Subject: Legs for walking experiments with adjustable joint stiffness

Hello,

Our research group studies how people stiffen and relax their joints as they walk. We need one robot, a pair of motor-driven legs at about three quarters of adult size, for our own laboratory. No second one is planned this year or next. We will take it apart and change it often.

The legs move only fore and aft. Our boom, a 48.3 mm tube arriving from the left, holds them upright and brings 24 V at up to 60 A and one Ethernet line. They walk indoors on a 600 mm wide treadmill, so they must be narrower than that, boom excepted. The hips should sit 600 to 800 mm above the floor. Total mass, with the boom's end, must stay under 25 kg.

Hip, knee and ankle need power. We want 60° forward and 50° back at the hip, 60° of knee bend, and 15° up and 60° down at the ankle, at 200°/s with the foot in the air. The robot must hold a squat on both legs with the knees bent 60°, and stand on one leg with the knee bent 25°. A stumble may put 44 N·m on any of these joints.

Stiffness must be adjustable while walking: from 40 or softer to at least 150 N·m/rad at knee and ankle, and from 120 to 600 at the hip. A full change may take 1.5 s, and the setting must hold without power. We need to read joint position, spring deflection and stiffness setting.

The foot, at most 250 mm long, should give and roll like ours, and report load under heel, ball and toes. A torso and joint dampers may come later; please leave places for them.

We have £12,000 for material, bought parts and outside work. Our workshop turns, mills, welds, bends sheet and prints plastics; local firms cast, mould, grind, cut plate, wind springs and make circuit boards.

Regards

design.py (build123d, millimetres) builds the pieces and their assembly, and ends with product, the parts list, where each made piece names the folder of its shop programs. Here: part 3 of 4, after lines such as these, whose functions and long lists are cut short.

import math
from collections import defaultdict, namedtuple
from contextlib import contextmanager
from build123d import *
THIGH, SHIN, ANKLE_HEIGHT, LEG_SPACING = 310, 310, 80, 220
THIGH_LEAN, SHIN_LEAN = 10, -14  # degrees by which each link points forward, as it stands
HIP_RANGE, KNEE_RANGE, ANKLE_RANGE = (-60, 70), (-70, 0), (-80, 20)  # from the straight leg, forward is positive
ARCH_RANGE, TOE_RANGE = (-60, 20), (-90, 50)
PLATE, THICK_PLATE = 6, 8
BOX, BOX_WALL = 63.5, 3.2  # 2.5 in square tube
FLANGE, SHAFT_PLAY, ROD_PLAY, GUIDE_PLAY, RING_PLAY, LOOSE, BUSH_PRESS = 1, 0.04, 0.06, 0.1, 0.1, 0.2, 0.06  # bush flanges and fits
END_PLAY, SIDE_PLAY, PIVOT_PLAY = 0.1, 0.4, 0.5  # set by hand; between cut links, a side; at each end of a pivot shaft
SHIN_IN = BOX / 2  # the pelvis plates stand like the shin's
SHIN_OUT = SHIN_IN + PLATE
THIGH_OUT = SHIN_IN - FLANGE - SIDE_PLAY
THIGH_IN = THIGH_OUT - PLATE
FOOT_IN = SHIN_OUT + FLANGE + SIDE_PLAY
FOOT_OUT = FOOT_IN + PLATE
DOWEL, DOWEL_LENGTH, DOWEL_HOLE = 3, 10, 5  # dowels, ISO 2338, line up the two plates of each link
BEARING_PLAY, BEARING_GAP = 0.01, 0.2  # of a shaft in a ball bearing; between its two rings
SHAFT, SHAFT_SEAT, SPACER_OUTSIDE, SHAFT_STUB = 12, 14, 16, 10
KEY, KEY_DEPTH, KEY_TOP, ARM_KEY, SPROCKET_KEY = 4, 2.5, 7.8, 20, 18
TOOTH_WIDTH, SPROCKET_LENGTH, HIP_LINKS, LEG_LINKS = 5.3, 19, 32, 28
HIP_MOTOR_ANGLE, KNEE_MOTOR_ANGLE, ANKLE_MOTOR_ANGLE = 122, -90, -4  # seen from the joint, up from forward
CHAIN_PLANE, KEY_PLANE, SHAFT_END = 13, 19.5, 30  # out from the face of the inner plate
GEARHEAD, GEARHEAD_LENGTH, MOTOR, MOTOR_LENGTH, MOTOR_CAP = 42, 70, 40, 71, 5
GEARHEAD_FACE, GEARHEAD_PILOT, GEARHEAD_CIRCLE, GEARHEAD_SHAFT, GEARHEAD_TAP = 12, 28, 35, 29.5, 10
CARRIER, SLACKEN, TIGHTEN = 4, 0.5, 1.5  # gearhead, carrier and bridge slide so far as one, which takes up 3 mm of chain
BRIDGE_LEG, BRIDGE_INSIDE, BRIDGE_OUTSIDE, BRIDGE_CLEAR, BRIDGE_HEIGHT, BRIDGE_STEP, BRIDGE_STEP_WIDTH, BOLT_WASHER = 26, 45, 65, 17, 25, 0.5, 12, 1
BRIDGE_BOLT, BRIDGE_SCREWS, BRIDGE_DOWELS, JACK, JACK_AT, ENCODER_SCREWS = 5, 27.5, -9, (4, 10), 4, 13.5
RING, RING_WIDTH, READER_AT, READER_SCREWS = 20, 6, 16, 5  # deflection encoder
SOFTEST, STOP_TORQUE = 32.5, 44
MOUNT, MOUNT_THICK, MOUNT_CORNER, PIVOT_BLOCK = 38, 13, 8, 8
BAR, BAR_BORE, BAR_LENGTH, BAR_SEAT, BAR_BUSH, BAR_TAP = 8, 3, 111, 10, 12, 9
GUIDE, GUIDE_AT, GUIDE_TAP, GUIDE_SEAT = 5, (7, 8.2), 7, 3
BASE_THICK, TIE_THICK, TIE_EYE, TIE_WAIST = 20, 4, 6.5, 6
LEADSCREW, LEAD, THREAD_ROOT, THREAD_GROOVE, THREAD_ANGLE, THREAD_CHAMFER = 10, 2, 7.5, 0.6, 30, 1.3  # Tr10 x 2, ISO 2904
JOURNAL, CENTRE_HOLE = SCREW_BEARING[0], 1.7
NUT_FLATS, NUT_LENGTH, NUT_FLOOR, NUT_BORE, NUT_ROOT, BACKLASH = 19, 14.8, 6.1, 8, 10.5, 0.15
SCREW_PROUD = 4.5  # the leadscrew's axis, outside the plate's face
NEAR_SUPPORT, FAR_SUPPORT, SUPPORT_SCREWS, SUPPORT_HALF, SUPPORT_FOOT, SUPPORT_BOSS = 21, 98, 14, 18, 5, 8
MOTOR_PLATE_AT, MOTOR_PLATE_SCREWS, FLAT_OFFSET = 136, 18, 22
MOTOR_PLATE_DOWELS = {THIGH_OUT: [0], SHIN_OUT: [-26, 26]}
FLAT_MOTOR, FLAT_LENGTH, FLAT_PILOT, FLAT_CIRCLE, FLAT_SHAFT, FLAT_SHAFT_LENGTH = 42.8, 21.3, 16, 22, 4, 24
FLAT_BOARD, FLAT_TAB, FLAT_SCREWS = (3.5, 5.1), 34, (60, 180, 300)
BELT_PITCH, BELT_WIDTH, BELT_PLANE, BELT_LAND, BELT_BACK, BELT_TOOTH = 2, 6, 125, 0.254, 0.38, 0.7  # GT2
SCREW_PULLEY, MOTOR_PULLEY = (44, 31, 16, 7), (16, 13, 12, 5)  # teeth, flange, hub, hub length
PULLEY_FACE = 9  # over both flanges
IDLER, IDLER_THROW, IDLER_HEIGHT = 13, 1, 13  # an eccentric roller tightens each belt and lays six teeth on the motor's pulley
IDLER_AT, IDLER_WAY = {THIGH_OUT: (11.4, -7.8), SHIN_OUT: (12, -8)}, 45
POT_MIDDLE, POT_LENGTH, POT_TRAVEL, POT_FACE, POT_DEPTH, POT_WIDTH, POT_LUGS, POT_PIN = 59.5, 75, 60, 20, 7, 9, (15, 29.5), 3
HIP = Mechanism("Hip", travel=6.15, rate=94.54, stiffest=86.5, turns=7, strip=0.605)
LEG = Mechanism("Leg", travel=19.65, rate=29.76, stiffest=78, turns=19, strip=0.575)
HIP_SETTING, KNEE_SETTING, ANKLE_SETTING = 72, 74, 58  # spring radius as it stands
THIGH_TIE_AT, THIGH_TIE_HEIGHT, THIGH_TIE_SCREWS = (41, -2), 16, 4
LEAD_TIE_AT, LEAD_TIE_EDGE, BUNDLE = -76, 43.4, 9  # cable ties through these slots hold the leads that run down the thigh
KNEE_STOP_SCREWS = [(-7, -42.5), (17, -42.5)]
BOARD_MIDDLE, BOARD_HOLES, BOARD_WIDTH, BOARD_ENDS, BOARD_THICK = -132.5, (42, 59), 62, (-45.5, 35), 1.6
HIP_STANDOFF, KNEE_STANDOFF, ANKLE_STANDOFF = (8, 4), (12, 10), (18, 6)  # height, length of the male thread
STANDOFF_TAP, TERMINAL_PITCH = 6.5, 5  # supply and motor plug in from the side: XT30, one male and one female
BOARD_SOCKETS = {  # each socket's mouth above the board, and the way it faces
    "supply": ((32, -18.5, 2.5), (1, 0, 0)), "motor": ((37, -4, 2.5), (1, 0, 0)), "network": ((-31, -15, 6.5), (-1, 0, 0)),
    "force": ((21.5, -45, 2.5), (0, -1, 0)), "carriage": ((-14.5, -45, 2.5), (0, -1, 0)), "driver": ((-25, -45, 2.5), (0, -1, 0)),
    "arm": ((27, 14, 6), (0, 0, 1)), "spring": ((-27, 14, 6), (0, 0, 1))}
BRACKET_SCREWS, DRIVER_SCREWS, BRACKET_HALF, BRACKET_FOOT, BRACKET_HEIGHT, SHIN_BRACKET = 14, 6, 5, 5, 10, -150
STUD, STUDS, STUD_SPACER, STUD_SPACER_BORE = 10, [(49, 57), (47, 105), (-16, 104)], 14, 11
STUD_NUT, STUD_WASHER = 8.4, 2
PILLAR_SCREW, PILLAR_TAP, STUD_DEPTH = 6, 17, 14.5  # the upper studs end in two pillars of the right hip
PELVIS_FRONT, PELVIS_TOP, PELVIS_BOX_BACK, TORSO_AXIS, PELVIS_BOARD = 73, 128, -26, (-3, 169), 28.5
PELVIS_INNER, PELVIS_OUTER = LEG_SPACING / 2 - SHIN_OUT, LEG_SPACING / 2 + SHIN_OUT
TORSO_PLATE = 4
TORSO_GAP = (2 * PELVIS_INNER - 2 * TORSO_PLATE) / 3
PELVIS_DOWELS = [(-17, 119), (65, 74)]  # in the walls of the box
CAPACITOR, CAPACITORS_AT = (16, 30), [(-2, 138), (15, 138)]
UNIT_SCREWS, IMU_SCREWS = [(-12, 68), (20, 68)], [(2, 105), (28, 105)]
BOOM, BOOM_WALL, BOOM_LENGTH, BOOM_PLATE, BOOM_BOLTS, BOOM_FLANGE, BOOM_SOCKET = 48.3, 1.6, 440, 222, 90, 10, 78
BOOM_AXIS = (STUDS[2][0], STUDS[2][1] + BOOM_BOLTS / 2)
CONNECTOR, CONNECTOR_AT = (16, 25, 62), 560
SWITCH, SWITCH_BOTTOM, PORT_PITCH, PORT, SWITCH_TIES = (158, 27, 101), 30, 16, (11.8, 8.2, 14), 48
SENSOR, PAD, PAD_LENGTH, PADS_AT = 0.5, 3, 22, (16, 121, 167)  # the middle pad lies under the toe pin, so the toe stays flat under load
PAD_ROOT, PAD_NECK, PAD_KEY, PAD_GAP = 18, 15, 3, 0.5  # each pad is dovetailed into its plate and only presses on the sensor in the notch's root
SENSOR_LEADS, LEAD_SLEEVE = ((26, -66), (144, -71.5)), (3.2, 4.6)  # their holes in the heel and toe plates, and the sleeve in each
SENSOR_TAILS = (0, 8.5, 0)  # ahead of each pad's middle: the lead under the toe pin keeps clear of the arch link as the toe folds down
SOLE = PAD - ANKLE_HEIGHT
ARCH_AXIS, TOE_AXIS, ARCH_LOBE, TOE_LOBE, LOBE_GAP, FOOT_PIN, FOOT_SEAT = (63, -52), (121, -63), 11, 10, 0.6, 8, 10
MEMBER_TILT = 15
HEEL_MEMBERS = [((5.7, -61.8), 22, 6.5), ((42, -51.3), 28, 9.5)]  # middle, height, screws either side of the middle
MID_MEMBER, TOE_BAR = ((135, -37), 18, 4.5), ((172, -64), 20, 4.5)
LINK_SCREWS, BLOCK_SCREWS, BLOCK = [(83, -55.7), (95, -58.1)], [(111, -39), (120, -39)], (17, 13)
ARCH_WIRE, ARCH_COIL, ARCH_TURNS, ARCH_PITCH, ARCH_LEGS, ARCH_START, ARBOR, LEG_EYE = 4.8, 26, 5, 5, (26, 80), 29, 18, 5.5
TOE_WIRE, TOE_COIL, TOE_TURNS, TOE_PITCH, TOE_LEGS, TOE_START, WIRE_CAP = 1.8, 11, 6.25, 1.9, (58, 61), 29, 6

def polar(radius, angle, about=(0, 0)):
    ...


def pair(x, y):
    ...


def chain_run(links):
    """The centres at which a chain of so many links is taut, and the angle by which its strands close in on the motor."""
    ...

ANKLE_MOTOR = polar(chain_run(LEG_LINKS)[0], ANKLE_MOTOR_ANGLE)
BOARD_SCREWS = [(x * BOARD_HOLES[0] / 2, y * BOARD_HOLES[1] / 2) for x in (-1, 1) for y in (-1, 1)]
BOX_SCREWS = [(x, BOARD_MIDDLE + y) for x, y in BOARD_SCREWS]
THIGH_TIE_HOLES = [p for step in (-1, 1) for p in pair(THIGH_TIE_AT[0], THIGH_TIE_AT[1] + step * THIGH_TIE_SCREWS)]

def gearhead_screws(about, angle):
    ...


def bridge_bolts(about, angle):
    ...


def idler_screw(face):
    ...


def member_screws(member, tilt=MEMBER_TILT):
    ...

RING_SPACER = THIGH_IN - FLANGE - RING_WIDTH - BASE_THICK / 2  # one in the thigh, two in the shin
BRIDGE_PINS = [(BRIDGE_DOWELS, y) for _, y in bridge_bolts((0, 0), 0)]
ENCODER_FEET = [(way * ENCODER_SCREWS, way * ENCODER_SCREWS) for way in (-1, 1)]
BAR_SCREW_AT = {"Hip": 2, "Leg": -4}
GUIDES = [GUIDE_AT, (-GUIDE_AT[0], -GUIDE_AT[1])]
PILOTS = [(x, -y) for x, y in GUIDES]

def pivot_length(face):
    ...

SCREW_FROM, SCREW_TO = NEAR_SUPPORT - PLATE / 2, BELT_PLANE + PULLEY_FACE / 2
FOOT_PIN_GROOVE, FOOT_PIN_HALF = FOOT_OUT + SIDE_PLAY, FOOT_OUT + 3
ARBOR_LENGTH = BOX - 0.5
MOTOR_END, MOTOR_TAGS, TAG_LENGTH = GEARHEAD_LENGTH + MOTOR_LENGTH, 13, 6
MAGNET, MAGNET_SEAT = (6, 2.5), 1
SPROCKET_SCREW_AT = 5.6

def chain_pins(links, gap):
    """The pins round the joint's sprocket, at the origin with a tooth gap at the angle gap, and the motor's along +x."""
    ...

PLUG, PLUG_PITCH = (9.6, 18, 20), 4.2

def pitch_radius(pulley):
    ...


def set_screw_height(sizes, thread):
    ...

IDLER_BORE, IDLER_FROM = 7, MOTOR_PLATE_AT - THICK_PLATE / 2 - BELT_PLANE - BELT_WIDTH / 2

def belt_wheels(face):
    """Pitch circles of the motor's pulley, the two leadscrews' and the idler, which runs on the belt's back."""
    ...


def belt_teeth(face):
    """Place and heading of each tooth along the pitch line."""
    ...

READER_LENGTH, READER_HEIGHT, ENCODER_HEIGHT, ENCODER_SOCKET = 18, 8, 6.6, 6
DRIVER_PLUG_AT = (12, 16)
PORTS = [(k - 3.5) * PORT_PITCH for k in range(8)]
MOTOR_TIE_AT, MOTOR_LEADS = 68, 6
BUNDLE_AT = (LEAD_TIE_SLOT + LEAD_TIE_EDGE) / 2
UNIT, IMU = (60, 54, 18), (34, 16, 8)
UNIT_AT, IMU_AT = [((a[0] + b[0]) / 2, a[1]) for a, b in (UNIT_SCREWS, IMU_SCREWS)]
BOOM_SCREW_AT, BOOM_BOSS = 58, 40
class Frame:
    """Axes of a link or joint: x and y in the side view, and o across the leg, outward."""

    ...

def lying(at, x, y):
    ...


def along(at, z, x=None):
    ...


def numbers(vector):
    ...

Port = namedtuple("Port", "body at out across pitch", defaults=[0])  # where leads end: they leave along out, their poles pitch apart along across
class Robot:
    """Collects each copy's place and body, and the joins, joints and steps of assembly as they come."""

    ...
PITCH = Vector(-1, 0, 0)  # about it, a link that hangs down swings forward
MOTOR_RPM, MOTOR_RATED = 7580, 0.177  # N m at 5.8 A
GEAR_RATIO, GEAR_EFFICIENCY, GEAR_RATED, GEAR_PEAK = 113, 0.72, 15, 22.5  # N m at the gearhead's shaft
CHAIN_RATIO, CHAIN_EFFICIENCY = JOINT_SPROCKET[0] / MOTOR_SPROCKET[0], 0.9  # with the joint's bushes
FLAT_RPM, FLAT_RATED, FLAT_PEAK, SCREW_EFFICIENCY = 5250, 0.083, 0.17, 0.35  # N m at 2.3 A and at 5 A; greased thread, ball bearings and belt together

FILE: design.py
class Joint:
    """One of the six series-elastic joints: the input link turns the arm, and the arm's springs carry the output link."""

    def __init__(self, robot, name, mechanism, setting, drive, spring, pot):
        """drive: input link, frame with x toward the motor, outer face of its plates, links of the chain.
        spring: output link, frame with y along it and x toward the flat motor, outer face of its plates. pot: its side in x and in o."""
        self.robot, self.name, self.mechanism, self.setting, self.pot = robot, name, mechanism, setting, pot
        self.input, self.drive, self.drive_face, self.links = drive
        self.output, self.frame, self.face = spring
        self.arm, self.nuts = f"{name} arm", {-1: f"{name} inner nut", 1: f"{name} outer nut"}
        self.ports = {}
        self.motor, self.key = self.drive.moved(chain_run(self.links)[0]), self.frame.x
        self.gap = math.degrees(math.atan2(self.key.dot(self.drive.y), self.key.dot(self.drive.x)))
        self.motor_key = (self.drive.at(*max(chain_pins(self.links, self.gap))) - self.motor.origin).normalized()

    def fit_flat_motor(self, plate, way):
        r, f, body = self.robot, self.frame, self.output
        flange, self.rotor_body = f.at(FLAT_OFFSET, MOTOR_PLATE_AT + THICK_PLATE / 2), f"{self.name} rotor"
        with r.group(f"{self.name} flat motor", way, 90):
            plate = r.put(plate, body, along(f.at(0, MOTOR_PLATE_AT), f.y, f.x))
            for side in (-1, 1):
                r.dowels(body, [f.at(x, MOTOR_PLATE_AT, side * (self.face - PLATE - DOWEL_HOLE)) for x in MOTOR_PLATE_DOWELS[self.face]], f.o * side, plate)
            self.stator, self.rotor = r.copy("Flat motor stator", body, along(flange, f.y, f.x)), r.copy("Flat motor rotor", self.rotor_body, along(flange, f.y, f.x))
            plug = flange + f.way(FLAT_TAB - PLUG[0] / 2 - 1, FLAT_BOARD[1])
            self.ports["flat motor"] = Port(body, plug + f.y * PLUG[2], f.y, f.o, PLUG_PITCH)
            r.step([self.stator, self.rotor], f.y, 50)
            r.screws("Button screw M3x12", body, [flange + f.way(x, -THICK_PLATE, o) for x, o in (polar(FLAT_CIRCLE / 2, a) for a in FLAT_SCREWS)], -f.y)
            r.join(r.put("Motor plug", body, along(plug, f.y, f.x), f.y, 30), self.stator, "solder")  # the header is soldered and its plug latches in it; one piece
            self.motor_pulley = self.fit_pulley("Motor pulley", MOTOR_PULLEY, 0, self.rotor_body, (3, 4), FLAT_SHAFT - 0.02)
            self.fit_idler()
        r.joint(f"{self.name} flat motor", "hinge", body, self.rotor_body, flange, f.y)

    def fit_idler(self):
        """In the middle of its throw; a quarter turn either way makes the belt's path 1.8 longer or shorter."""
        r, f, body = self.robot, self.frame, f"{self.name} idler"
        seat = Frame(f.at(0, MOTOR_PLATE_AT - THICK_PLATE / 2), f.x, f.y.cross(f.x), -f.y)
        hub = r.copy("Idler hub", self.output, along(seat.at(*idler_screw(self.face)), seat.o, seat.toward(IDLER_WAY)))
        self.idler = r.copy("Idler roller", body, along(seat.at(*IDLER_AT[self.face], IDLER_FROM), seat.o))
        r.step([hub, self.idler], [-f.x * 2, seat.o * 30], 0)
        r.screws("Button screw M3x20", self.output, [seat.at(*idler_screw(self.face), IDLER_HEIGHT)], seat.o)
        r.joint(body, "hinge", self.output, body, seat.at(*IDLER_AT[self.face], IDLER_FROM + BELT_WIDTH / 2), f.y)

    def fit_pulley(self, piece, sizes, wheel, body, set_screw, shaft):
        """Turned so that a groove takes a tooth of the belt. set_screw: thread and length."""
        f, (x, y, _) = self.frame, belt_wheels(self.face)[wheel]
        tooth = min((p for p, _ in belt_teeth(self.face)), key=lambda p: (p - Vector(*polar(pitch_radius(sizes), (0, 90, -90)[wheel], (x, y)))).length)
        across = f.y.cross(f.x)
        groove_way = (f.x * (tooth.X - x) + across * (tooth.Y - y)).normalized()
        hub = f.at(x, BELT_PLANE - PULLEY_FACE / 2 - sizes[3]) + across * y
        name = self.robot.put(piece, body, along(hub, f.y, groove_way), f.y if wheel else -f.y, 40)
        d, length = set_screw
        self.robot.screws(f"Set screw M{d}x{length}", body, [hub + f.y * set_screw_height(sizes, d) + groove_way * (shaft / 2 + length)], groove_way, 20)
        return name

    def fit_reader(self):
        f, inside = self.frame, PLATE - self.face
        self.robot.put("Encoder reader", self.output, along(f.at(0, -READER_AT, inside), f.o, f.x), f.o)
        self.robot.screws("Button screw M3x12", self.output, [f.at(x, y, inside + READER_HEIGHT) for x, y in pair(READER_SCREWS, -READER_AT)], f.o)

    def fit_arm(self):
        """Shaft, base and bars, with the sprung carriage on them."""
        r, f, m, arm, at = self.robot, self.frame, self.mechanism, self.arm, self.setting
        mounts, block, across = f"{self.name} mounts", f"{self.name} block", f.x.cross(f.y)
        with r.group(arm + " unit", f.o, 160):
            self.shaft = r.put("Ankle shaft" if self.drive_face == FOOT_OUT else "Joint shaft", arm, along(f.origin, f.o, self.key))
            r.join(r.put("Shaft circlip", arm, along(f.at(o=BASE_THICK / 2), f.o, f.x), f.o, 60), self.shaft, "snap")
            for key in (self.key, -self.key):
                r.put("Arm key", arm, along(f.origin + key * (SHAFT / 2 - KEY_DEPTH), key, f.o), key, 20)
            r.join(r.put(f"{m.name} arm base", arm, lying(f.origin, f.x, f.y), -f.o, 100), self.shaft, "glue")
            way, length = (f.y, 6) if m is HIP else (-f.y, 12)
            r.screws(f"Set screw M4x{length}", arm, [f.origin + way * ((SHAFT - SHAFT_PLAY) / 2 + length)], way, 20)
            stack = [-BASE_THICK / 2 - k * RING_SPACER for k in range(2 if self.face == THIGH_OUT else 3)]
            for o in stack[:-1]:
                r.put("Ring spacer", arm, along(f.at(o=o), -f.o), -f.o, 80)
            r.join(r.put("Encoder ring", arm, along(f.at(o=stack[-1]), -f.o), -f.o, 70), self.shaft, "glue")
            for piece, x in (("Arm bar", -m.bar), ("Floating arm bar", m.bar)):
                r.put(piece, arm, along(f.at(x, m.tie), f.y), f.y, 50)
            r.screws("Set screw M4x6", arm, [f.at(x, BAR_SCREW_AT[m.name]) + across * (BAR / 2 + 6) for x in (-m.bar, m.bar)], across, 20)
            with r.group(f"{self.name} carriage", f.y, 110):
                self.block = r.put("Pivot block", block, along(f.at(0, at), f.x, f.y))
                guides, pilots = [[f.at(0, at + x) + across * y for x, y in seats] for seats in (GUIDES, PILOTS)]
                r.put(f"{m.name} guide rod", mounts, [along(p + f.x * (m.mount + GUIDE_SEAT), f.x) for p in guides], f.x, 90)
                self.mounts = []
                for side, piece in ((-1, "Spring mount"), (1, "Mirrored spring mount")):
                    out, seat = f.x * side, f.at(side * m.mount, at)
                    spring = r.put(f"{m.name} wave spring", mounts, along(seat, -out, f.y), out, 50)
                    r.spring(spring, (mounts, seat), (block, f.at(side * PIVOT_BLOCK / 2, at)))  # it only pushes, and rides on the four rods while its mate is pressed
                    with r.group(f"{self.name} mount {side}", out, 100):
                        self.mounts.append(r.put(piece, mounts, along(seat, -out, f.y)))
                        for end in (f.y, -f.y):
                            r.join(r.put("Bar bush", mounts, along(f.at(side * m.bar, at) + end * (MOUNT / 2), end), end, 30), self.mounts[-1], "press")
                        for p in pilots if side < 0 else []:
                            r.join(r.put(f"{m.name} pilot rod", mounts, along(p + out * (m.mount + GUIDE_SEAT), out), -out, 20), self.mounts[-1], "press")
                    r.screws("Countersunk screw M3x16", mounts, [p + out * (m.mount + MOUNT_THICK) for p in guides], out)
                piece = "Thigh pivot shaft" if self.face == THIGH_OUT else "Shin pivot shaft"
                r.join(r.put(piece, block, along(f.at(0, at, pivot_length(self.face) / 2), f.o), f.o, 80), self.block, "glue")
            self.tie = r.put(f"{m.name} arm tie", arm, along(f.at(0, m.tie + TIE_THICK / 2), f.y, f.x), f.y, 20)
            r.screws("Button screw M4x12", arm, [f.at(x, m.tie + TIE_THICK) for x in (-m.bar, m.bar)], f.y)
        r.joint(f"{self.name} mounts", "slide", arm, mounts, f.at(-m.bar, at), f.y)
        r.joint(f"{self.name} block", "slide", mounts, block, guides[0], f.x)
        r.lists["loops"].append({"between": [block, self.nuts[1]], "at": numbers(f.at(0, at, pivot_length(self.face) / 2 - 1)), "axis": numbers(PITCH)})

    def screw_motor_plate(self, side):
        f = self.frame
        self.robot.screws("Button screw M4x12", self.output, [f.at(x, y, side * self.face) for x, y in pair(MOTOR_PLATE_SCREWS, MOTOR_PLATE_AT)], f.o * side)

    def fit_leadscrews(self):
        """A leadscrew with its nut and supports goes into each plate's slot; then the belt, over the pulleys' ends and last onto the idler, and the potentiometer."""
        r, f, link, m, stiffness = self.robot, self.frame, self.output, self.mechanism, f"{self.name} stiffness"
        back = f.x * (1 if f.x.Y > 0 else -1)
        r.joint(stiffness, "slide", link, self.nuts[1], f.at(0, self.setting, self.face + SCREW_PROUD), f.y, (SOFTEST - self.setting, m.stiffest - self.setting))
        r.joint(self.nuts[-1], "slide", link, self.nuts[-1], f.at(0, self.setting, -self.face - SCREW_PROUD), f.y)
        pulleys, screws, nuts = [], {}, {}
        for side, word in ((-1, "inner"), (1, "outer")):
            out, body, o = f.o * side, f"{self.name} {word} screw", side * (self.face + SCREW_PROUD)
            with r.group(body + " unit", out, 40):
                screws[side] = r.put("Leadscrew", body, along(f.at(o=o), f.y, out))
                nuts[side] = r.put("Leadscrew nut", self.nuts[side], lying(f.at(0, self.setting, o), out, f.x * self.pot[0]), -f.y, self.setting - SCREW_FROM + NUT_LENGTH)
                r.steps[-1][-1] |= {"lead": LEAD, "at": numbers(f.at(o=o))}
                rings = []
                for d, way in ((NEAR_SUPPORT, -1), (FAR_SUPPORT, 1)):
                    with r.group(f"{body} support {way}", f.y * way, 50):
                        support = r.put("Damper support" if (side, way) == (1, -1) else "Screw support", link, lying(f.at(0, d, side * self.face), -back, out))
                        rings += r.bearing("Screw", link, body, f.at(0, d - way * (PLATE / 2 + FLANGE), o), f.y * -way, support, f.y * -way)
                wheel = 1 if out.dot(f.y.cross(f.x)) > 0 else 2
                pulleys.append(self.fit_pulley("Screw pulley", SCREW_PULLEY, wheel, body, (4, 5), JOURNAL - BEARING_PLAY))
            r.screws("Cap screw M3x10", link, [f.at(x, d, side * (self.face + SUPPORT_FOOT)) for d in (NEAR_SUPPORT, FAR_SUPPORT) for x in (-SUPPORT_SCREWS, SUPPORT_SCREWS)], out)
            r.joint(body, "hinge", link, body, f.at(0, FAR_SUPPORT, o), f.y)
        belt = r.put("Thigh belt" if self.face == THIGH_OUT else "Shin belt", link, along(f.at(0, BELT_PLANE), f.y, f.x), "wound")
        inner, outer = f"{self.name} inner screw", f"{self.name} outer screw"
        r.lists["couples"] += [{"follows": outer, "drive": stiffness, "ratio": -360 / LEAD, "between": [screws[1], nuts[1]]},
                               {"follows": f"{self.name} flat motor", "drive": outer, "between": [self.motor_pulley, pulleys[1]], "belt": belt},
                               {"follows": inner, "drive": outer, "ratio": 1, "between": pulleys, "belt": belt},
                               {"follows": f"{self.name} idler", "drive": outer, "between": [self.idler, pulleys[1]], "belt": belt, "crossed": True},
                               {"follows": self.nuts[-1], "drive": inner, "ratio": -LEAD / 360, "between": [nuts[-1], screws[-1]]}]
        r.stop(stiffness, SOFTEST - self.setting, nuts[1], rings[0])
        r.stop(stiffness, m.stiffest - self.setting, self.mounts[0], self.tie)
        ratio = SCREW_PULLEY[0] / MOTOR_PULLEY[0]
        thrust = 2000 * math.pi * ratio * SCREW_EFFICIENCY / LEAD
        r.lists["drives"].append({"joint": stiffness, "by": [self.stator, self.rotor], "rated": round(FLAT_RATED * thrust), "peak": round(FLAT_PEAK * thrust),
                                  "speed": round(FLAT_RPM / 60 / ratio * LEAD), "brake": False})
        x, out, o = f.x * self.pot[0], f.o * self.pot[1], self.pot[1] * self.face
        pot = [r.copy("Potentiometer", link, along(f.at(0, POT_MIDDLE, o), out, x)), r.copy("Potentiometer slider", self.nuts[self.pot[1]], along(f.at(0, self.setting, o), out, x))]
        r.step(pot, [x * 4, out * 30], 0)
        r.join(pot[1], nuts[self.pot[1]], "glue")  # a drop of silicone, which gives across the pin
        r.screws("Button screw M3x6", link, [f.at(self.pot[0] * POT_LUGS[0], POT_MIDDLE + end * POT_LUGS[1], o) + out for end in (-1, 1)], out)

    def fit_sprocket(self, piece, body, axis, keys, shaft, length):
        """Spacer, keys, sprocket and a set screw of this length."""
        r, inward, face = self.robot, -axis.o, self.drive_face
        r.put("Sprocket spacer", body, along(axis.at(o=-face - FLANGE - END_PLAY), inward), inward, 40)
        for key in keys:
            r.put("Sprocket key", body, along(axis.at(o=-face - KEY_PLANE) + key * (SHAFT / 2 - KEY_DEPTH), key, inward), [key * 4, inward * 40])
        sprocket, way = r.put(piece, body, along(axis.at(o=-face - CHAIN_PLANE), inward, keys[0]), inward, 40), inward.cross(keys[0])
        r.screws(f"Set screw M4x{length}", body, [axis.at(o=-face - CHAIN_PLANE - SPROCKET_SCREW_AT) + way * (shaft / 2 + length)], way, 8)
        return sprocket

    def fit_gearmotor(self):
        """Built on the bench with carrier, sprocket and bridge, and pushed through both plates from the inner side."""
        r, link, inward, self.motor_body = self.robot, self.input, -self.motor.o, f"{self.name} motor shaft"
        f = self.seat = Frame(self.motor.at(o=-self.drive_face), self.motor.x, inward.cross(self.motor.x), inward)
        with r.group(f"{self.name} gearmotor", inward, 170):
            parts = [r.copy(piece, link, along(f.origin, inward, f.x)) for piece in ("Gearhead face", "Gearmotor case", "Motor cap")]
            self.gearhead, self.case, self.motor_shaft = *parts[:2], r.copy("Gearhead shaft", self.motor_body, along(f.origin, inward, self.motor_key))
            r.step(parts + [self.motor_shaft], None, 0)
            carrier = r.put("Gearhead carrier", link, f.flat(CARRIER / 2), inward)
            r.dowels(link, [f.at(*p) for p in BRIDGE_PINS], inward, carrier)
            r.screws("Countersunk screw M4x12", link, [f.at(*p, CARRIER) for p in gearhead_screws((0, 0), 0)], inward)
            self.sprocket = self.fit_sprocket("Sprocket", self.motor_body, self.motor, [self.motor_key], SHAFT - 0.02, 4)
            r.join(self.sprocket, self.motor_shaft, "glue")
            r.join(r.put("Encoder magnet", self.motor_body, along(f.at(o=GEARHEAD_SHAFT - MAGNET_SEAT), inward), inward, 20), self.motor_shaft, "glue")
            with r.group(f"{self.name} bridge", inward, 40):
                bridge = r.put("Sprocket bridge", link, f.flat(CARRIER))
                r.bearing("Hub", link, self.motor_body, f.at(o=CARRIER + BRIDGE_CLEAR), -inward, bridge, -inward)
        bolts, seat = bridge_bolts((0, 0), 0), CARRIER + BRIDGE_HEIGHT - BRIDGE_STEP
        r.screws("Bolt washer", link, [f.at(*p, seat) for p in bolts], inward, 10)
        r.screws("Cap screw M5x35", link, [f.at(*p, seat + BOLT_WASHER) for p in bolts], inward, 50)
        r.screws("Set screw M{}x{}".format(*JACK), link, [f.at(BRIDGE_BOLT / 2 + JACK[1], y, CARRIER + JACK_AT) for _, y in bolts], f.x, 12)
        self.ports["drive motor"] = Port(link, f.at(o=-MOTOR_END - TAG_LENGTH), f.way(1, 0, -1).normalized(), self.motor.y, 2 * MOTOR_TAGS)

    def fit_chain(self):
        """Circlip outside; sprocket, gearmotor, chain and encoder on the inner side. The jack screws tighten the chain, then the bolts are done up."""
        r, face, link, out = self.robot, self.drive_face, self.input, self.drive.o
        r.join(r.put("Shaft circlip", self.arm, along(self.drive.at(o=face + FLANGE + RING_PLAY / 2), out, self.drive.x), out, 20), self.shaft, "snap")
        wheel = self.fit_sprocket("Joint sprocket", self.arm, self.drive, [self.key, -self.key], SHAFT - SHAFT_PLAY, 6)
        self.fit_gearmotor()
        chain = r.put(self.name.split()[1].title() + " chain", link, self.drive.flat(-face - CHAIN_PLANE), "opened")
        f, top = self.seat, CARRIER + BRIDGE_HEIGHT
        r.put("Encoder board", link, f.flat(top), f.o, 20)
        r.screws("Button screw M3x12", link, [f.at(*p, top + ENCODER_HEIGHT) for p in ENCODER_FEET], f.o, 20)
        self.ports["arm encoder"] = Port(link, f.at(o=top + ENCODER_HEIGHT + ENCODER_SOCKET), f.o, self.motor.y)
        r.joint(f"{self.name} motor", "hinge", link, self.motor_body, f.origin, PITCH)
        r.lists["couples"].append({"follows": f"{self.name} motor", "drive": self.name, "between": [self.sprocket, wheel], "belt": chain})
        rated, gain = min(GEAR_RATED, MOTOR_RATED * GEAR_RATIO * GEAR_EFFICIENCY), CHAIN_RATIO * CHAIN_EFFICIENCY
        r.lists["drives"].append({"joint": self.name, "by": [self.gearhead, self.motor_shaft], "rated": round(rated * gain, 1), "peak": round(GEAR_PEAK * gain, 1),
                                  "speed": round(6 * MOTOR_RPM / GEAR_RATIO / CHAIN_RATIO), "brake": False})

    def hinges(self, limits, drawn, clear=0):
        """The driven hinge, and the sprung one in series with it, which swings furthest at the softest setting."""
        r, at, m = self.robot, self.frame.origin, self.mechanism
        driven, sprung = ((self.input, self.arm), (self.arm, self.output)) if m is HIP else ((self.arm, self.input), (self.output, self.arm))
        r.joint(self.name, "hinge", *driven, at, PITCH, [v - drawn for v in limits])
        after = {f"{self.name} stiffness": SOFTEST - self.setting, **({self.name: clear} if clear else {})}
        r.joint(f"{self.name} spring", "hinge", *sprung, at, PITCH, (-m.swing, m.swing), after=after)
        for at_end in (-1, 1):
            side = at_end * (1 if m is HIP else -1) * PITCH.cross(self.frame.y).dot(self.frame.x)
            r.stop(f"{self.name} spring", at_end * m.swing, self.block, self.mounts[side > 0])


def fit_driver(robot, body, at, out, up, forward):
    """A bracket on a plate's face, and on it a brushless driver with its plug below. Gives the driver and its ports."""
    side = up.cross(out)
    seat = at + up * BRACKET_HALF + out * (BRACKET_HEIGHT / 2)
    with robot.group(f"driver {len(robot.places['Driver bracket']) + 1}", out, 50):
        robot.put("Driver bracket", body, lying(at, side, up))
        driver = robot.put("Brushless driver", body, lying(seat, -side, out), up, 20)
        robot.screws("Tapping screw", body, [seat + side * x + up * BOARD_THICK for x in (-DRIVER_SCREWS, DRIVER_SCREWS)], up, 20)
    robot.screws("Button screw M3x10", body, [at + side * x + out * BRACKET_FOOT for x in (-BRACKET_SCREWS, BRACKET_SCREWS)], out)
    plug = seat + forward * DRIVER_PLUG_AT[0] + out * (DRIVER_PLUG_AT[1] - PLUG[2] / 2) - up * (PLUG[0] / 2)
    robot.join(robot.put("Motor plug", body, along(plug, out, -up), out, 50), driver, "solder")  # header and plug as one piece
    return driver, {"driver": Port(body, plug + out * PLUG[2], out, side, PLUG_PITCH), "driver input": Port(body, seat + out * 9 + up * (BOARD_THICK + 3), up, side)}


def fit_controllers(robot, body, at, out, up, standoffs):
    """One board, or a stack of them, on standoffs. Gives each board's sockets."""
    side, boards = up.cross(out), []
    for height, male in standoffs:
        robot.screws(f"Standoff {height}x{male}", body, [at + side * x + up * y for x, y in BOARD_SCREWS], out)
        robot.put("Controller board", body, lying(at + out * height, side, up), out, 30)
        at += out * (height + BOARD_THICK)
        f = Frame(at, side, up, out)
        boards.append({name: Port(body, f.at(*mouth), f.way(*way), f.x if way[1] else f.y, TERMINAL_PITCH) for name, (mouth, way) in BOARD_SOCKETS.items()})
    robot.screws("Button screw M3x6", body, [at + side * x + up * y for x, y in BOARD_SCREWS], out, 20)
    return boards

class Leg:
    """A sandwich, stacked from its inner plates outward."""

    def __init__(self, robot, side, sign):
        self.robot, self.side, self.sign = robot, side, sign
        self.foot = Frame((sign * LEG_SPACING / 2, 0, ANKLE_HEIGHT), (0, -1, 0), (0, 0, 1), (sign, 0, 0))
        self.shin = self.foot.moved(turn=SHIN_LEAN).moved(y=SHIN)
        self.thigh = self.shin.moved(turn=THIGH_LEAN - SHIN_LEAN).moved(y=THIGH)
        self.pelvis = self.thigh.moved(turn=-THIGH_LEAN)
        self.links = thigh, shin, foot = [f"{side} {link}" for link in ("thigh", "shin", "foot")]
        self.hip = Joint(robot, f"{side} hip", HIP, HIP_SETTING, ("pelvis", self.pelvis.moved(turn=HIP_MOTOR_ANGLE), SHIN_OUT, HIP_LINKS),
                         (thigh, self.thigh.flipped(1, -1), THIGH_OUT), (1, 1))
        self.knee = Joint(robot, f"{side} knee", LEG, KNEE_SETTING, (shin, self.shin.moved(turn=KNEE_MOTOR_ANGLE), SHIN_OUT, LEG_LINKS),
                          (thigh, self.thigh.moved(y=-THIGH).flipped(-1, 1), THIGH_OUT), (-1, -1))
        self.ankle = Joint(robot, f"{side} ankle", LEG, ANKLE_SETTING, (foot, self.foot.moved(turn=ANKLE_MOTOR_ANGLE), FOOT_OUT, LEG_LINKS),
                           (shin, self.shin.moved(y=-SHIN), SHIN_OUT), (-1, -1))

    def build(self):
        self.build_thigh()
        self.build_shin()
        self.build_heel()
        self.build_hip()
        for joint in (self.hip, self.knee, self.ankle):
            joint.fit_chain()
        self.build_forefoot()
        self.fit_electronics()
        self.hip.hinges(HIP_RANGE, THIGH_LEAN)
        self.knee.hinges(KNEE_RANGE, SHIN_LEAN - THIGH_LEAN, -15)
        self.ankle.hinges(ANKLE_RANGE, -SHIN_LEAN, -40)
        self.robot.stop(self.knee.name, THIGH_LEAN - SHIN_LEAN, self.knee_stop, self.thigh_plates[1])

    def side_plate(self, piece, body, frame, face, side, seats, travel=130):
        """The first plate of a link lies on the bench, or goes over the shaft from inside; the second closes the link from outside."""
        with self.robot.group(f"{self.side} {piece.lower()} {side}", frame.o * side if travel else None, travel):
            return self.robot.bushed(piece, body, frame, side * (face - PLATE / 2), seats, frame.o * side)

    def build_thigh(self):
        r, f, body, joints = self.robot, self.thigh, self.links[0], (self.hip, self.knee)
        self.thigh_plates = []
        for side in (-1, 1):
            self.thigh_plates.append(self.side_plate("Thigh plate", body, f, THIGH_OUT, side, [(0, 0), (0, -THIGH)], 60 * (side > 0)))
            if side < 0:
                r.put("Thigh tie", body, [lying(f.at(x, y), f.o, f.y) for x, y in pair(*THIGH_TIE_AT)], f.o)
                for joint in joints:
                    joint.fit_flat_motor("Thigh motor plate", f.o)
                    joint.fit_reader()
                    joint.fit_arm()
            r.screws("Countersunk screw M3x16", body, [f.at(x, y, side * THIGH_OUT) for x, y in THIGH_TIE_HOLES], f.o * side)
            for joint in joints:
                joint.screw_motor_plate(side)
        for joint in joints:
            joint.fit_leadscrews()

    def build_shin(self):
        r, f, body = self.robot, self.shin, self.links[1]
        for side in (-1, 1):
            piece = "Inner shin plate" if side < 0 else "Outer shin plate"
            with r.group(f"{self.side} {piece.lower()}", f.o * side, 60 if side < 0 else 130):
                r.bushed(piece, body, f, side * (SHIN_OUT - PLATE / 2), [(0, 0)], f.o * side)
                r.join(r.put("Joint bush", body, along(f.at(0, -SHIN, side * SHIN_OUT), f.o * side), f.o * side, 20), r.bodies[body][-3], "press")
                self.knee_stop = r.put("Knee stop", body, f.flat(side * (SHIN_IN - PLATE / 2)), f.o * -side, 20)
                r.screws("Button screw M4x12", body, [f.at(x, y, side * SHIN_OUT) for x, y in KNEE_STOP_SCREWS], f.o * side)
            if side < 0:
                self.ankle.fit_flat_motor("Shin motor plate", f.o)
                r.put("Shin box", body, f.flat(0), [f.y * 28, f.o * 100])
                self.ankle.fit_reader()
                self.ankle.fit_arm()
            self.ankle.screw_motor_plate(side)
        r.screws("Button screw M3x10", body, [f.at(x, y, SHIN_OUT) for x, y in BOX_SCREWS], f.o)
        self.ankle.fit_leadscrews()

    def build_heel(self):
        r, f, body = self.robot, self.foot, self.links[2]
        self.heel_plates = []
        for side, piece in ((-1, "Inner heel plate"), (1, "Outer heel plate")):
            self.heel_plates.append(self.side_plate(piece, body, f, FOOT_OUT, side, [(0, 0)]))
            if side < 0:
                for name, (middle, _, _) in zip(("Rear heel member", "Front heel member"), HEEL_MEMBERS):
                    with r.group(f"{self.side} {name.lower()}", f.o, 100):
                        member = r.put(name, body, lying(f.at(*middle), f.o, f.toward(90 + MEMBER_TILT)))
                        for end in (-1, 1):
                            r.dowels(body, [f.at(*middle, end * (FOOT_IN - DOWEL_HOLE))], f.o * end, member)
            r.screws("Button screw M4x16", body, [f.at(x, y, side * FOOT_OUT) for m in HEEL_MEMBERS for x, y in member_screws(m)], f.o * side)

    def build_hip(self):
        r, f = self.robot, self.pelvis
        self.inner_pelvis_plate = self.side_plate("Inner pelvis plate", "pelvis", f, SHIN_OUT, -1, [(0, 0)])
        r.put("Pelvis box", "pelvis", f.flat(0), f.o, 100)
        pillars = STUDS[1:] if self.side == "right" else []
        r.put("Hip spacer", "pelvis", [along(f.at(*p, -SHIN_IN), f.o) for p in STUDS if p not in pillars], f.o, 100)
        if pillars:
            r.put("Hip pillar", "pelvis", [along(f.at(*p, -SHIN_IN), -f.o) for p in pillars], f.o, 100)
        outer = self.side_plate(f"{self.side.title()} pelvis plate", "pelvis", f, SHIN_OUT, 1, [(0, 0)])
        for side, plate in ((-1, self.inner_pelvis_plate), (1, outer)):
            r.dowels("pelvis", [f.at(*p, side * (SHIN_OUT - DOWEL_LENGTH)) for p in PELVIS_DOWELS], f.o * side, plate)
        if pillars:
            r.screws(f"Countersunk screw M{PILLAR_SCREW}x16", "pelvis", [f.at(*p, SHIN_OUT) for p in pillars], f.o)

    def fit_torsion_springs(self, name, body, other, axis, heading, sizes, start, way):
        """A mirrored pair on one pin. Each starts at start from the middle and winds inward, its first leg coming along heading. Gives the other legs' tips."""
        f, (coil, turns, pitch, legs), tips = self.foot, sizes, {}
        for side in (-1, 1):
            hand = "Left" if (f.o * side).dot(PITCH) > 0 else "Right"
            spring = self.robot.put(f"{hand}-hand {name} spring", body, along(f.at(*axis, side * start), PITCH, f.toward(heading)), way, 90)
            end = heading + 360 * turns
            first = f.at(*polar(-legs[0], heading, polar(coil / 2, heading - 90, axis)), side * start)
            last = f.at(*polar(legs[1], end, polar(coil / 2, end - 90, axis)), side * (start - turns * pitch))
            self.robot.spring(spring, *zip(other, (first, last)))
            tips[spring] = last
        return tips

    def fit_foot_pin(self, body, axis):
        r, f = self.robot, self.foot
        pin = r.put("Foot pin", body, along(f.at(*axis), f.o), f.o, 110)
        for side in (-1, 1):
            r.join(r.put("Pin circlip", body, along(f.at(*axis, side * (FOOT_PIN_GROOVE + RING_PLAY / 2)), f.o * side, f.x), f.o * side, 10), pin, "snap")

    def build_forefoot(self):
        r, f, heel = self.robot, self.foot, self.links[2]
        mid, toe, tilt = f"{self.side} midfoot", f"{self.side} toe", f.toward(MEMBER_TILT)
        with r.group(f"{self.side} forefoot", tilt, 120):
            r.put("Mid member", mid, lying(f.at(*MID_MEMBER[0]), f.o, f.toward(90 + MEMBER_TILT)))
            self.fit_torsion_springs("arch", mid, (heel, mid), ARCH_AXIS, MEMBER_TILT, (ARCH_COIL, ARCH_TURNS, ARCH_PITCH, ARCH_LEGS), ARCH_START, -tilt)
            r.put("Arch arbor", mid, along(f.at(*ARCH_AXIS, -ARBOR_LENGTH / 2), f.o), f.o, 90)
            for side in (-1, 1):
                out = f.o * side
                with r.group(f"{self.side} mid side {side}", out, 40):
                    r.bushed("Arch link", mid, f, side * (SHIN_OUT - PLATE / 2), [ARCH_AXIS, TOE_AXIS], out, "Foot bush")
                    mid_plate = r.put("Mid plate", mid, f.flat(side * (SHIN_OUT + PLATE / 2)), out, 20)
                    r.put("Spring block", mid, lying(f.at(sum(x for x, _ in BLOCK_SCREWS) / 2, BLOCK_SCREWS[0][1], side * SHIN_OUT), f.x, -out), -out, 30)
                    r.screws("Button screw M3x12", mid, [f.at(x, y, side * (SHIN_OUT + PLATE)) for x, y in LINK_SCREWS + BLOCK_SCREWS], out)
                r.screws("Button screw M3x12", mid, [f.at(x, y, side * (SHIN_OUT + PLATE)) for x, y in member_screws(MID_MEMBER)], out)
            tips = self.fit_torsion_springs("toe", toe, (mid, toe), TOE_AXIS, -90, (TOE_COIL, TOE_TURNS, TOE_PITCH, TOE_LEGS), TOE_START, -f.y)  # the upright legs bear in the spring blocks, 30 below their tips
            r.put("Toe bar", toe, lying(f.at(*TOE_BAR[0]), f.o, f.y), f.x, 40)
            for spring, tip in tips.items():
                r.join(r.put("Wire cap", toe, along(tip - f.x * WIRE_CAP, f.x), f.x, 20), spring, "press")
            toe_plates = []
            for side in (-1, 1):
                toe_plates.append(r.put("Toe plate", toe, f.flat(side * (FOOT_OUT - PLATE / 2)), f.o * side, 20))
                r.screws("Button screw M3x12", toe, [f.at(x, y, side * FOOT_OUT) for x, y in member_screws(TOE_BAR, 0)], f.o * side)
            self.fit_foot_pin(toe, TOE_AXIS)
        self.fit_foot_pin(heel, ARCH_AXIS)
        for at, body, plates in zip(SENSOR_LEADS, (heel, toe), (self.heel_plates, toe_plates)):
            r.join(r.put("Lead sleeve", body, along(f.at(*at, -FOOT_OUT), -f.o), -f.o, 15), plates[0], "press")
        for x, body, plates in zip(PADS_AT, (heel, toe, toe), (self.heel_plates, toe_plates, toe_plates)):
            for side, plate in zip((-1, 1), plates):
                o = side * (FOOT_OUT - PLATE / 2)
                r.join(r.put("Force sensor", body, along(f.at(x, SOLE + PAD_KEY + SENSOR / 2, o), f.y, f.x), f.o * side, 10), plate, "glue")
                r.join(r.put("Sole pad", body, lying(f.at(x, SOLE, o), f.x, f.y), f.o * side, 10), plate, "glue")  # silicone on its flanks, against creeping sideways
        for name, on, moves, axis, limits, plate in (("arch", heel, mid, ARCH_AXIS, ARCH_RANGE, self.heel_plates[1]), ("toe", mid, toe, TOE_AXIS, TOE_RANGE, toe_plates[1])):
            r.joint(f"{self.side} {name}", "hinge", on, moves, f.at(*axis), PITCH, limits, after={self.hip.name: HIP_RANGE[1] - THIGH_LEAN})
            for end in limits:
                r.stop(f"{self.side} {name}", end, mid_plate, plate)

    def fit_electronics(self):
        r, (thigh, shin, foot) = self.robot, self.links
        f = self.thigh
        for joint, out in ((self.hip, Vector(-1, 0, 0)), (self.knee, Vector(1, 0, 0))):  # both thighs have the hip's driver on their right
            joint.ports |= fit_driver(r, thigh, f.at(0, -THIGH / 2) + out * THIGH_OUT, out, f.y, f.x)[1]
        for way in (f.x, -f.x):
            r.join(r.put("Lead tie", thigh, lying(f.at(0, LEAD_TIE_AT, -THIGH_IN), -f.o, -way), "tied"), self.thigh_plates[0], "tie")
        f = self.shin
        driver, ports = fit_driver(r, shin, f.at(-BOX / 2, SHIN_BRACKET), -f.x, f.y, Vector(-1, 0, 0))
        self.ankle.ports |= ports
        r.join(r.put("Capacitor", shin, along(f.at(-BOX / 2 - 28, SHIN_BRACKET + BRACKET_HALF + BOARD_THICK, 14), f.y), -f.x, 30), driver, "solder")
        self.knee.board, self.ankle.board = fit_controllers(r, shin, f.at(0, BOARD_MIDDLE, -SHIN_OUT), -f.o, f.y, [KNEE_STANDOFF, ANKLE_STANDOFF])
        r.join(r.put("Motor tie", foot, self.foot.moved(*ANKLE_MOTOR, 180).flat(MOTOR_TIE_AT), "tied"), self.ankle.case, "tie")
        f = self.pelvis
        self.hip.board, = fit_controllers(r, "pelvis", f.at(PELVIS_BOARD, PELVIS_TOP), f.y, -f.x, [HIP_STANDOFF])
        for p in CAPACITORS_AT:
            r.join(r.put("Capacitor", "pelvis", along(f.at(*p, -SHIN_OUT), -f.o), -f.o, 20), self.inner_pelvis_plate, "glue")


LOWER_STUD, UPPER_STUD, STUD_PROUD = 435, 345, 42


def fit_nuts(robot, f, places, x, way, travel=120, washers=True):
    """Washers and nuts on the studs, against the face at x."""
    out = f.o * way
    if washers:
        robot.put("Stud washer", "pelvis", [along(f.at(*p, x), out) for p in places], out, travel)
    robot.put("Stud nut", "pelvis", [along(f.at(*p, x) + out * (STUD_WASHER * washers), out) for p in places], out, travel)


def build_robot():
    """The right leg takes the studs; the middle of the pelvis, the left leg and the boom slide on after it."""
    r = Robot()
    left, right = Leg(r, "left", 1), Leg(r, "right", -1)
    f = Frame(left.pelvis.at(o=-LEG_SPACING / 2), left.pelvis.x, left.pelvis.y, left.pelvis.o)
    with r.group("right leg"):
        right.build()
    r.put("Upper stud", "pelvis", [along(f.at(*p, UPPER_STUD - PELVIS_INNER - PLATE - STUD_DEPTH), f.o) for p in STUDS[1:]], f.o, 150)
    r.put("Lower stud", "pelvis", along(f.at(*STUDS[0], LOWER_STUD - PELVIS_OUTER - STUD_PROUD), f.o), f.o, 200)
    fit_nuts(r, f, STUDS[:1], -PELVIS_OUTER, -1)
    spacers = []
    for k, (side, piece) in enumerate(((-1, "Computer"), (1, "Fuse block"), (0, None))):
        spacers.append(r.put("Torso spacer", "pelvis", [along(f.at(*p, k * (TORSO_GAP + TORSO_PLATE) - PELVIS_INNER), f.o) for p in STUDS], f.o, 360))
        if piece:
            with r.group(f"torso plate {side}", f.o, 360):
                out, face = f.o * side, side * (TORSO_GAP / 2 + TORSO_PLATE)
                r.put("Torso plate", "pelvis", f.flat(face - side * TORSO_PLATE / 2))
                r.put(piece, "pelvis", along(f.at(*UNIT_AT, side * TORSO_GAP / 2), -out, f.x), -out, 30)
                r.screws("Button screw M3x10", "pelvis", [f.at(*p, face) for p in UNIT_SCREWS], out)
                if side < 0:
                    r.put("Inertial unit", "pelvis", along(f.at(*IMU_AT, face), out, f.x), out, 20)
                    r.screws("Button screw M3x12", "pelvis", [f.at(*p, face) + out * IMU[2] for p in IMU_SCREWS], out)
    with r.group("left leg", f.o, 260):
        left.build()
    fit_nuts(r, f, STUDS, PELVIS_OUTER, 1)
    r.put("Stud nut", "pelvis", [along(f.at(*p, BOOM_PLATE - STUD_NUT), f.o) for p in STUDS], f.o, 60)
    r.put("Boom plate", "pelvis", f.flat(BOOM_PLATE + PLATE / 2), f.o)
    face, top = BOOM_PLATE + PLATE, (BOOM_AXIS[0], BOOM_AXIS[1] + BOOM_BOLTS / 2)
    fit_nuts(r, f, STUDS[:2], face, 1)
    r.put("Boom flange", "pelvis", along(f.at(*BOOM_AXIS, face), f.o, f.y.cross(f.o)), f.o)
    fit_nuts(r, f, STUDS[2:], face + BOOM_FLANGE, 1, 20, False)
    r.screws("Flange bolt", "pelvis", [f.at(*top, face + BOOM_FLANGE)], f.o)
    fit_nuts(r, f, [top], BOOM_PLATE, -1, 30)
    boom = r.put("Boom tube", "pelvis", along(f.at(*BOOM_AXIS, face + BOOM_FLANGE), f.o), f.o, 100)
    r.screws("Set screw M10x16", "pelvis", [f.at(BOOM_AXIS[0], BOOM_AXIS[1] - BOOM / 2 - 16, face + BOOM_SCREW_AT)], -f.y)
    connector = r.put("Supply connector", "pelvis", f.moved(BOOM_AXIS[0], BOOM_AXIS[1] - (BOOM + CONNECTOR[1]) / 2).flat(CONNECTOR_AT), -f.y)
    tie = r.put("Boom tie", "pelvis", f.moved(*BOOM_AXIS).flat(CONNECTOR_AT), "tied")
    for held in (boom, connector):
        r.join(tie, held, "tie")
    middle = f.at(PELVIS_FRONT + SWITCH[1] / 2, SWITCH_BOTTOM)
    switch = r.put("Network switch", "pelvis", along(middle, f.y, f.o), f.x)
    for side, row in ((-1, spacers[0]), (1, spacers[2])):
        tie = r.put("Switch tie", "pelvis", f.flat(side * SWITCH_TIES), "tied")
        for held in [switch] + row[:2]:
            r.join(tie, held, "tie")
    for x in PORTS:
        piece = "Red patch plug" if x in (PORTS[0], PORTS[-1]) else "Blue patch plug"
        r.join(r.put(piece, "pelvis", along(middle + f.way(0, SWITCH[2], x), f.y, f.o), f.y, 30), switch, "press")  # it latches in its socket
    return r, f, left, right


# ================================================================ wiring
RED, BLUE, YELLOW, GREY, BLACK = "#c8281e plastic", "#1f5fc8 plastic", "#e0c020 plastic", "#8d8d88 plastic", "black plastic"
POWER, MOTOR_PAIR = [RED, BLUE], [YELLOW, BLUE]


def lead(d, colours, start, route, end, rows=1):
    """Wires side by side from port to port, through the places (body, point) of route."""
    stations = [start[:2], *route, end[:2]]
    legs = [(b - a).normalized() for (_, a), (_, b) in zip(stations, stations[1:])]
    headings = [start.out, *[(a + b).normalized() for a, b in zip(legs, legs[1:])], -end.out]
    sides = [start.across]
    for heading in headings[1:]:
        sides.append((sides[-1] - heading * sides[-1].dot(heading)).normalized())
    sides[-1] = end.across * math.copysign(1, end.across.dot(sides[-1]))
    pitches, columns, wires = [start.pitch or d, *[1.1 * d] * len(route), end.pitch or d], len(colours) // rows, []
    for k, colour in enumerate(colours):
        u, v = k % columns - (columns - 1) / 2, k // columns - (rows - 1) / 2
        through = [[body, numbers(at + (side * u + heading.cross(side) * v) * pitch), numbers(heading)] for (body, at), heading, side, pitch in zip(stations, headings, sides, pitches)]
        wires.append({"d": d, "finish": colour, "through": through})
    return wires


def places(body, f):
    """Turns (forward, up, outward) on a link into places of a route."""
    return lambda *points: [(body, f.at(*p)) for p in points]


def spring_encoder(joint, way):
    """The end of the reader that faces along way."""
    f = joint.frame
    return Port(joint.output, f.at(0, -READER_AT, PLATE - joint.face + READER_HEIGHT / 2) + way * (READER_LENGTH / 2), way, f.o)


def potentiometer(joint, end):
    """Its tags, on top of the end that is further from the joint (1) or nearer to it (-1)."""
    f, (x, o) = joint.frame, joint.pot
    return Port(joint.output, f.at(x * (POT_FACE + POT_DEPTH / 2), POT_MIDDLE + end * POT_LUGS[1], o * (joint.face + POT_WIDTH)), f.o * o, f.x)


def leg_wiring(leg, feeds, plugs):
    """The fuse block's ways and the switch's ports for hip, knee and ankle. Leads cross each joint near its axis, with slack for its range."""
    hip, knee, ankle, s = leg.hip, leg.knee, leg.ankle, leg.sign
    pelvis, thigh, shin, foot = places("pelvis", leg.pelvis), *[places(body, f) for body, f in zip(leg.links, (leg.thigh, leg.shin, leg.foot))]
    mid, toe = [places(f"{leg.side} {body}", leg.foot) for body in ("midfoot", "toe")]

    def tied(way, layer):
        """Through the tie on the thigh's front (1) or back edge, as the rear (-1) or front one of two leads."""
        x, o = way * BUNDLE_AT + 2 * layer, -THIGH_OUT - BUNDLE / 2
        return thigh((x - way, LEAD_TIE_AT + 18, o - 3), (x, LEAD_TIE_AT, o), (x, LEAD_TIE_AT - 20, o - 2))

    wires = []
    for joint, route in (
            (hip, thigh((52, -182, -2), (53, -198, -27), (38, -216, -64), (20, -196, -94), (13, -164, -86)) if s > 0 else
             thigh((51, -180, 2), (46, -194, 24), (32, -196, 68), (16, -184, 104), (12, -162, 92))),
            (knee, thigh((-51, -130, 0), (-52, -114, s * 22), (-44, -120, s * 64), (-22, -140, s * 96), (4, -154, s * 90))),
            (ankle, shin((54, -130, 0), (72, -124, -s * 12), (80, -150, -s * 30), (60, -190, -s * 52), (15, -206, -s * 66),
                         (-40, -202, -s * 56), (-82, -182, -s * 34), (-84, -156, -s * 16)))):
        wires += lead(1.8, [BLUE] * 8, joint.ports["flat motor"], route, joint.ports["driver"], rows=2)

    # hip
    board = hip.board
    if s > 0:
        supply = pelvis((-45, 76, -99), (-56, 110, -94), (-66, 136, -50), (-64, 138, 20), (-30, 138, 62), (26, 140, 74), (47, 141, 56))
        motor = pelvis((30, 141, 53), (5, 131, 62))
        patch = pelvis((84, 184, -54), (62, 196, -56), (48, 176, -62), (44, 152, -56))
        carriage = [(14, 8, 72), (54, 22, 70), (96, 80, 42), (100, 128, 0)]
        command = [(14, 0, -76), (66, -4, -68), (108, 24, -54), (114, 84, -36), (106, 128, -24)]
    else:
        supply = pelvis((-45, 66, -118), (-64, 100, -114), (-62, 140, -96), (-34, 154, -72), (10, 157, -72), (43, 146, -70), (48, 141, -52))
        motor = pelvis((33, 147, -53), (44, 176, -54), (54, 200, -10), (46, 186, 50), (10, 146, 84))
        patch = pelvis((85, 184, -50), (72, 204, -10), (52, 194, 50), (46, 168, 74), (44, 148, 58))
        carriage = [(24, 2, 76), (74, -4, 100), (100, 42, 118), (102, 96, 92), (100, 134, 36)]
        command = [(10, 6, 58), (56, 16, 50), (94, 74, 42), (100, 126, 28)]
    wires += lead(3.4, POWER, feeds[0], supply, board["supply"])
    wires += lead(2.6, MOTOR_PAIR, board["motor"], motor + pelvis((-40, 142, 88), (-64, 128, 108), (-63, 102, 122)), hip.ports["drive motor"])
    wires += lead(4, [RED], plugs[0], patch, board["network"])
    wires += lead(2.5, [GREY], hip.ports["arm encoder"],
                  pelvis((-53, 87, -90), (-70, 118, -80), (-66, 156, -50), (-40, 186, -s * 4), (2, 182, s * 20), (14, 160, s * 26)), board["arm"])
    wires += lead(2.5, [GREY], spring_encoder(hip, -leg.thigh.x), thigh((-20, 20, -19), (-23, 31, -16))
                  + pelvis((-10, 46, -14), (14, 54, -14), (48, 42, -12), (82, 56, -10), (92, 130, -8), (66, 184, -s * 14), (30, 184, -s * 22), (16, 162, -s * 26)), board["spring"])
    wires += lead(2.5, [GREY], potentiometer(hip, 1), thigh((24, -84, 54), (20, -58, 66), (8, -22, 68)) + pelvis(*carriage, (90, 141, -s * 13)), board["carriage"])
    wires += lead(4, [GREY], hip.ports["driver input"], thigh((2, -133, -s * 58), (4, -92, -s * 64), (0, -26, -s * 66 - 8)) + pelvis(*command, (92, 141, -s * 24)), board["driver"])

    # down the thigh to the shin's two boards
    for joint, feed, layer, deep in zip((knee, ankle), feeds[1:], (-1, 1), (-54, -74)):
        o = -4 * layer
        wires += lead(3.4, POWER, feed, pelvis((s * 8 + o, 16, -104), (o - 4, -14, o - 96)) + thigh((12, -32, o - 72)) + tied(1, layer)
                      + thigh((36, -150, o - 50), (32, -230, o - 54), (14, -292, o - 74))
                      + shin((s * 18, -24, o - 78), (s * 56, -82, deep - 16), (s * 68, -130, deep - 4), (s * 50, -151, deep)), joint.board["supply"])
    if s > 0:
        tops = [pelvis((82, 196, -70), (40, 222, -62), (-34, 206, -58), (-92, 150, -66), (-104, 70, -84), (-64, 10, -82), (-22, 0, -80)),
                pelvis((82, 190, -86), (40, 208, -90), (-34, 196, -94), (-84, 150, -96), (-96, 70, -96), (-60, 10, -92), (-22, 0, -88))]
    else:
        coil = [(78 + 0.8 * k, *polar(20, 90 - 60 * k, (PELVIS_TOP - BOX / 2, 0))) for k in range(13)]  # a patch lead's spare length
        tops = [pelvis((86, 184, -62), (92, 188, -10), (100, 162, 84), (100, 104, 150), (94, 50, 164), (84, 30, 130), (78, 52, 66), *coil, (94, 116, -6), (106, 84, -18), (104, 30, -26),
                       (70, 2, -62), (18, 2, -80)),
                pelvis((82, 198, -80), (58, 220, -74), (10, 206, -76), (-50, 176, -74), (-104, 130, -76), (-108, 60, -84), (-64, 8, -88), (-22, 0, -88))]
    for joint, plug, top, layer, deep in zip((knee, ankle), plugs[1:], tops, (-1, 1), (-58, -78)):
        o = -3 * layer
        wires += lead(4, [BLUE], plug, top + thigh((-20, -28, o - 66)) + tied(-1, layer) + thigh((-38, -160, o - 52), (-32, -240, o - 66), (-12, -294, o - 88))
                      + shin((-s * 20, -24, o - 92), (-s * 62, -84, deep - 18), (-s * 72, -128, deep - 2), (-s * 54, -147, deep)), joint.board["network"])

    # knee
    board = knee.board
    wires += lead(2.6, MOTOR_PAIR, board["motor"],
                  shin((s * 52, -133, -49), (s * 63, -112, -10), (s * 54, -112, 46), (22, -126, 84), (4, -116, 110), (0, -94, 121)), knee.ports["drive motor"])
    wires += lead(2.5, [GREY], knee.ports["arm encoder"], shin((s * 7, -75, -92), (s * 36, -90, -92), (s * 52, -110, -76), (s * 39, -118, -66)), board["arm"])
    wires += lead(2.5, [GREY], spring_encoder(knee, -leg.thigh.x * s),
                  thigh((-s * 30, -THIGH - 16, -20)) + shin((-s * 52, -34, -26), (-s * 58, -76, -52), (-s * 52, -110, -68), (-s * 38, -118, -66)), board["spring"])
    wires += lead(2.5, [GREY], potentiometer(knee, -1),
                  thigh((25, -284, -54)) + shin((36, -10, -72), (44, -90, -90), (30 - s * 20, -170, -92), (-s * 8, -202, -76), (-s * 14, -194, -60)), board["carriage"])
    wires += lead(4, [GREY], knee.ports["driver input"], thigh((-4, -133, s * 58), (-28, -132, s * 72), (-48, -170, s * 72), (-44 - s * 18, -260, s * 68))
                  + shin((-42 - s * 22, -31 - s * 15, s * 38 - 38), (-92, -110, -56), (-70, -186, -66), (-s * 25 - 20, -212, -66), (-s * 25 - 2, -198, -58)), board["driver"])

    # ankle and foot
    board = ankle.board
    through_tie = [(ANKLE_MOTOR[0], ANKLE_MOTOR[1] + (MOTOR + MOTOR_LEADS) / 2, MOTOR_TIE_AT + o) for o in (-7, 0, 7)]
    wires += lead(2.6, MOTOR_PAIR, board["motor"], shin((s * 53, -141, -79), (s * 58, -186, -88), (s * 22, -246, -88), (-4, -296, -90))
                  + foot((20, 6, -92), (52, 36, -72), (66, 36, -30), (73, 31, 34), *through_tie, (88, 18, 92), (104, 4, 106), (92, -6, 115)), ankle.ports["drive motor"])
    wires += lead(2.5, [GREY], ankle.ports["arm encoder"], foot((65, -10, -100), (42, -22, -105), (8, -18, -104)) + shin((-16, -300, -102), (-10, -262, -100), (s * 14, -214, -100), (s * 26, -150, -102), (s * 27, -124, -94)), board["arm"])
    wires += lead(2.5, [GREY], spring_encoder(ankle, -leg.shin.x),
                  shin((-30, -SHIN - 17, -27), (-58, -308, -34), (-60, -250, -62), (-20 - s * 16, -180, -96), (-s * 28, -144, -102), (-s * 27, -123, -93)), board["spring"])
    wires += lead(2.5, [GREY], potentiometer(ankle, 1), shin((-23, -219, -62), (-s * 8 - 6, -204, -73)), board["carriage"])
    wires += lead(4, [GREY], ankle.ports["driver input"],
                  shin((-48, -122, -6), (-64, -116, -34), (-72, -150, -66), (-64, -200, -80), (-s * 25 - 20, -218, -78), (-s * 25 - 2, -202, -74)), board["driver"])
    for k, (x, side) in enumerate((x + ahead, side) for x, ahead in zip(PADS_AT, SENSOR_TAILS) for side in (-1, 1)):
        o, low, link, (u, v) = -54 - 1.1 * k, SOLE + PAD_KEY + SENSOR / 2, foot if k < 2 else toe, SENSOR_LEADS[k >= 2]
        tail = Port(*link((x, low, side * FOOT_IN))[0], leg.foot.o * -side, leg.foot.x)
        u, v = u + math.copysign(0.55, x - u), v + side * 0.55  # side by side through the hole in the inner plate
        route = link((x + (u - x) / 3, low, side * 26), *[(u, v, across) for across in (-12,) * (side > 0) + (-32, -38, -46, -50)], (u - 6, v + 4, o))
        route += [] if k < 2 else toe((128, -54, o)) + mid((112, -54, o - 3), (92, -60, o), (72, -46, o - 3)) + foot((52, -46, o))
        route += foot((28, -42, o - 6), (8, -14, o - 24)) + shin((-12, -296, o - 28), (-14, -256, o - 28), (s * 12 - 6, -216, o - 22), (s * 20 - 1, -194, o - 20))
        wires += lead(1, [GREY], tail, route, board["force"])
    return wires
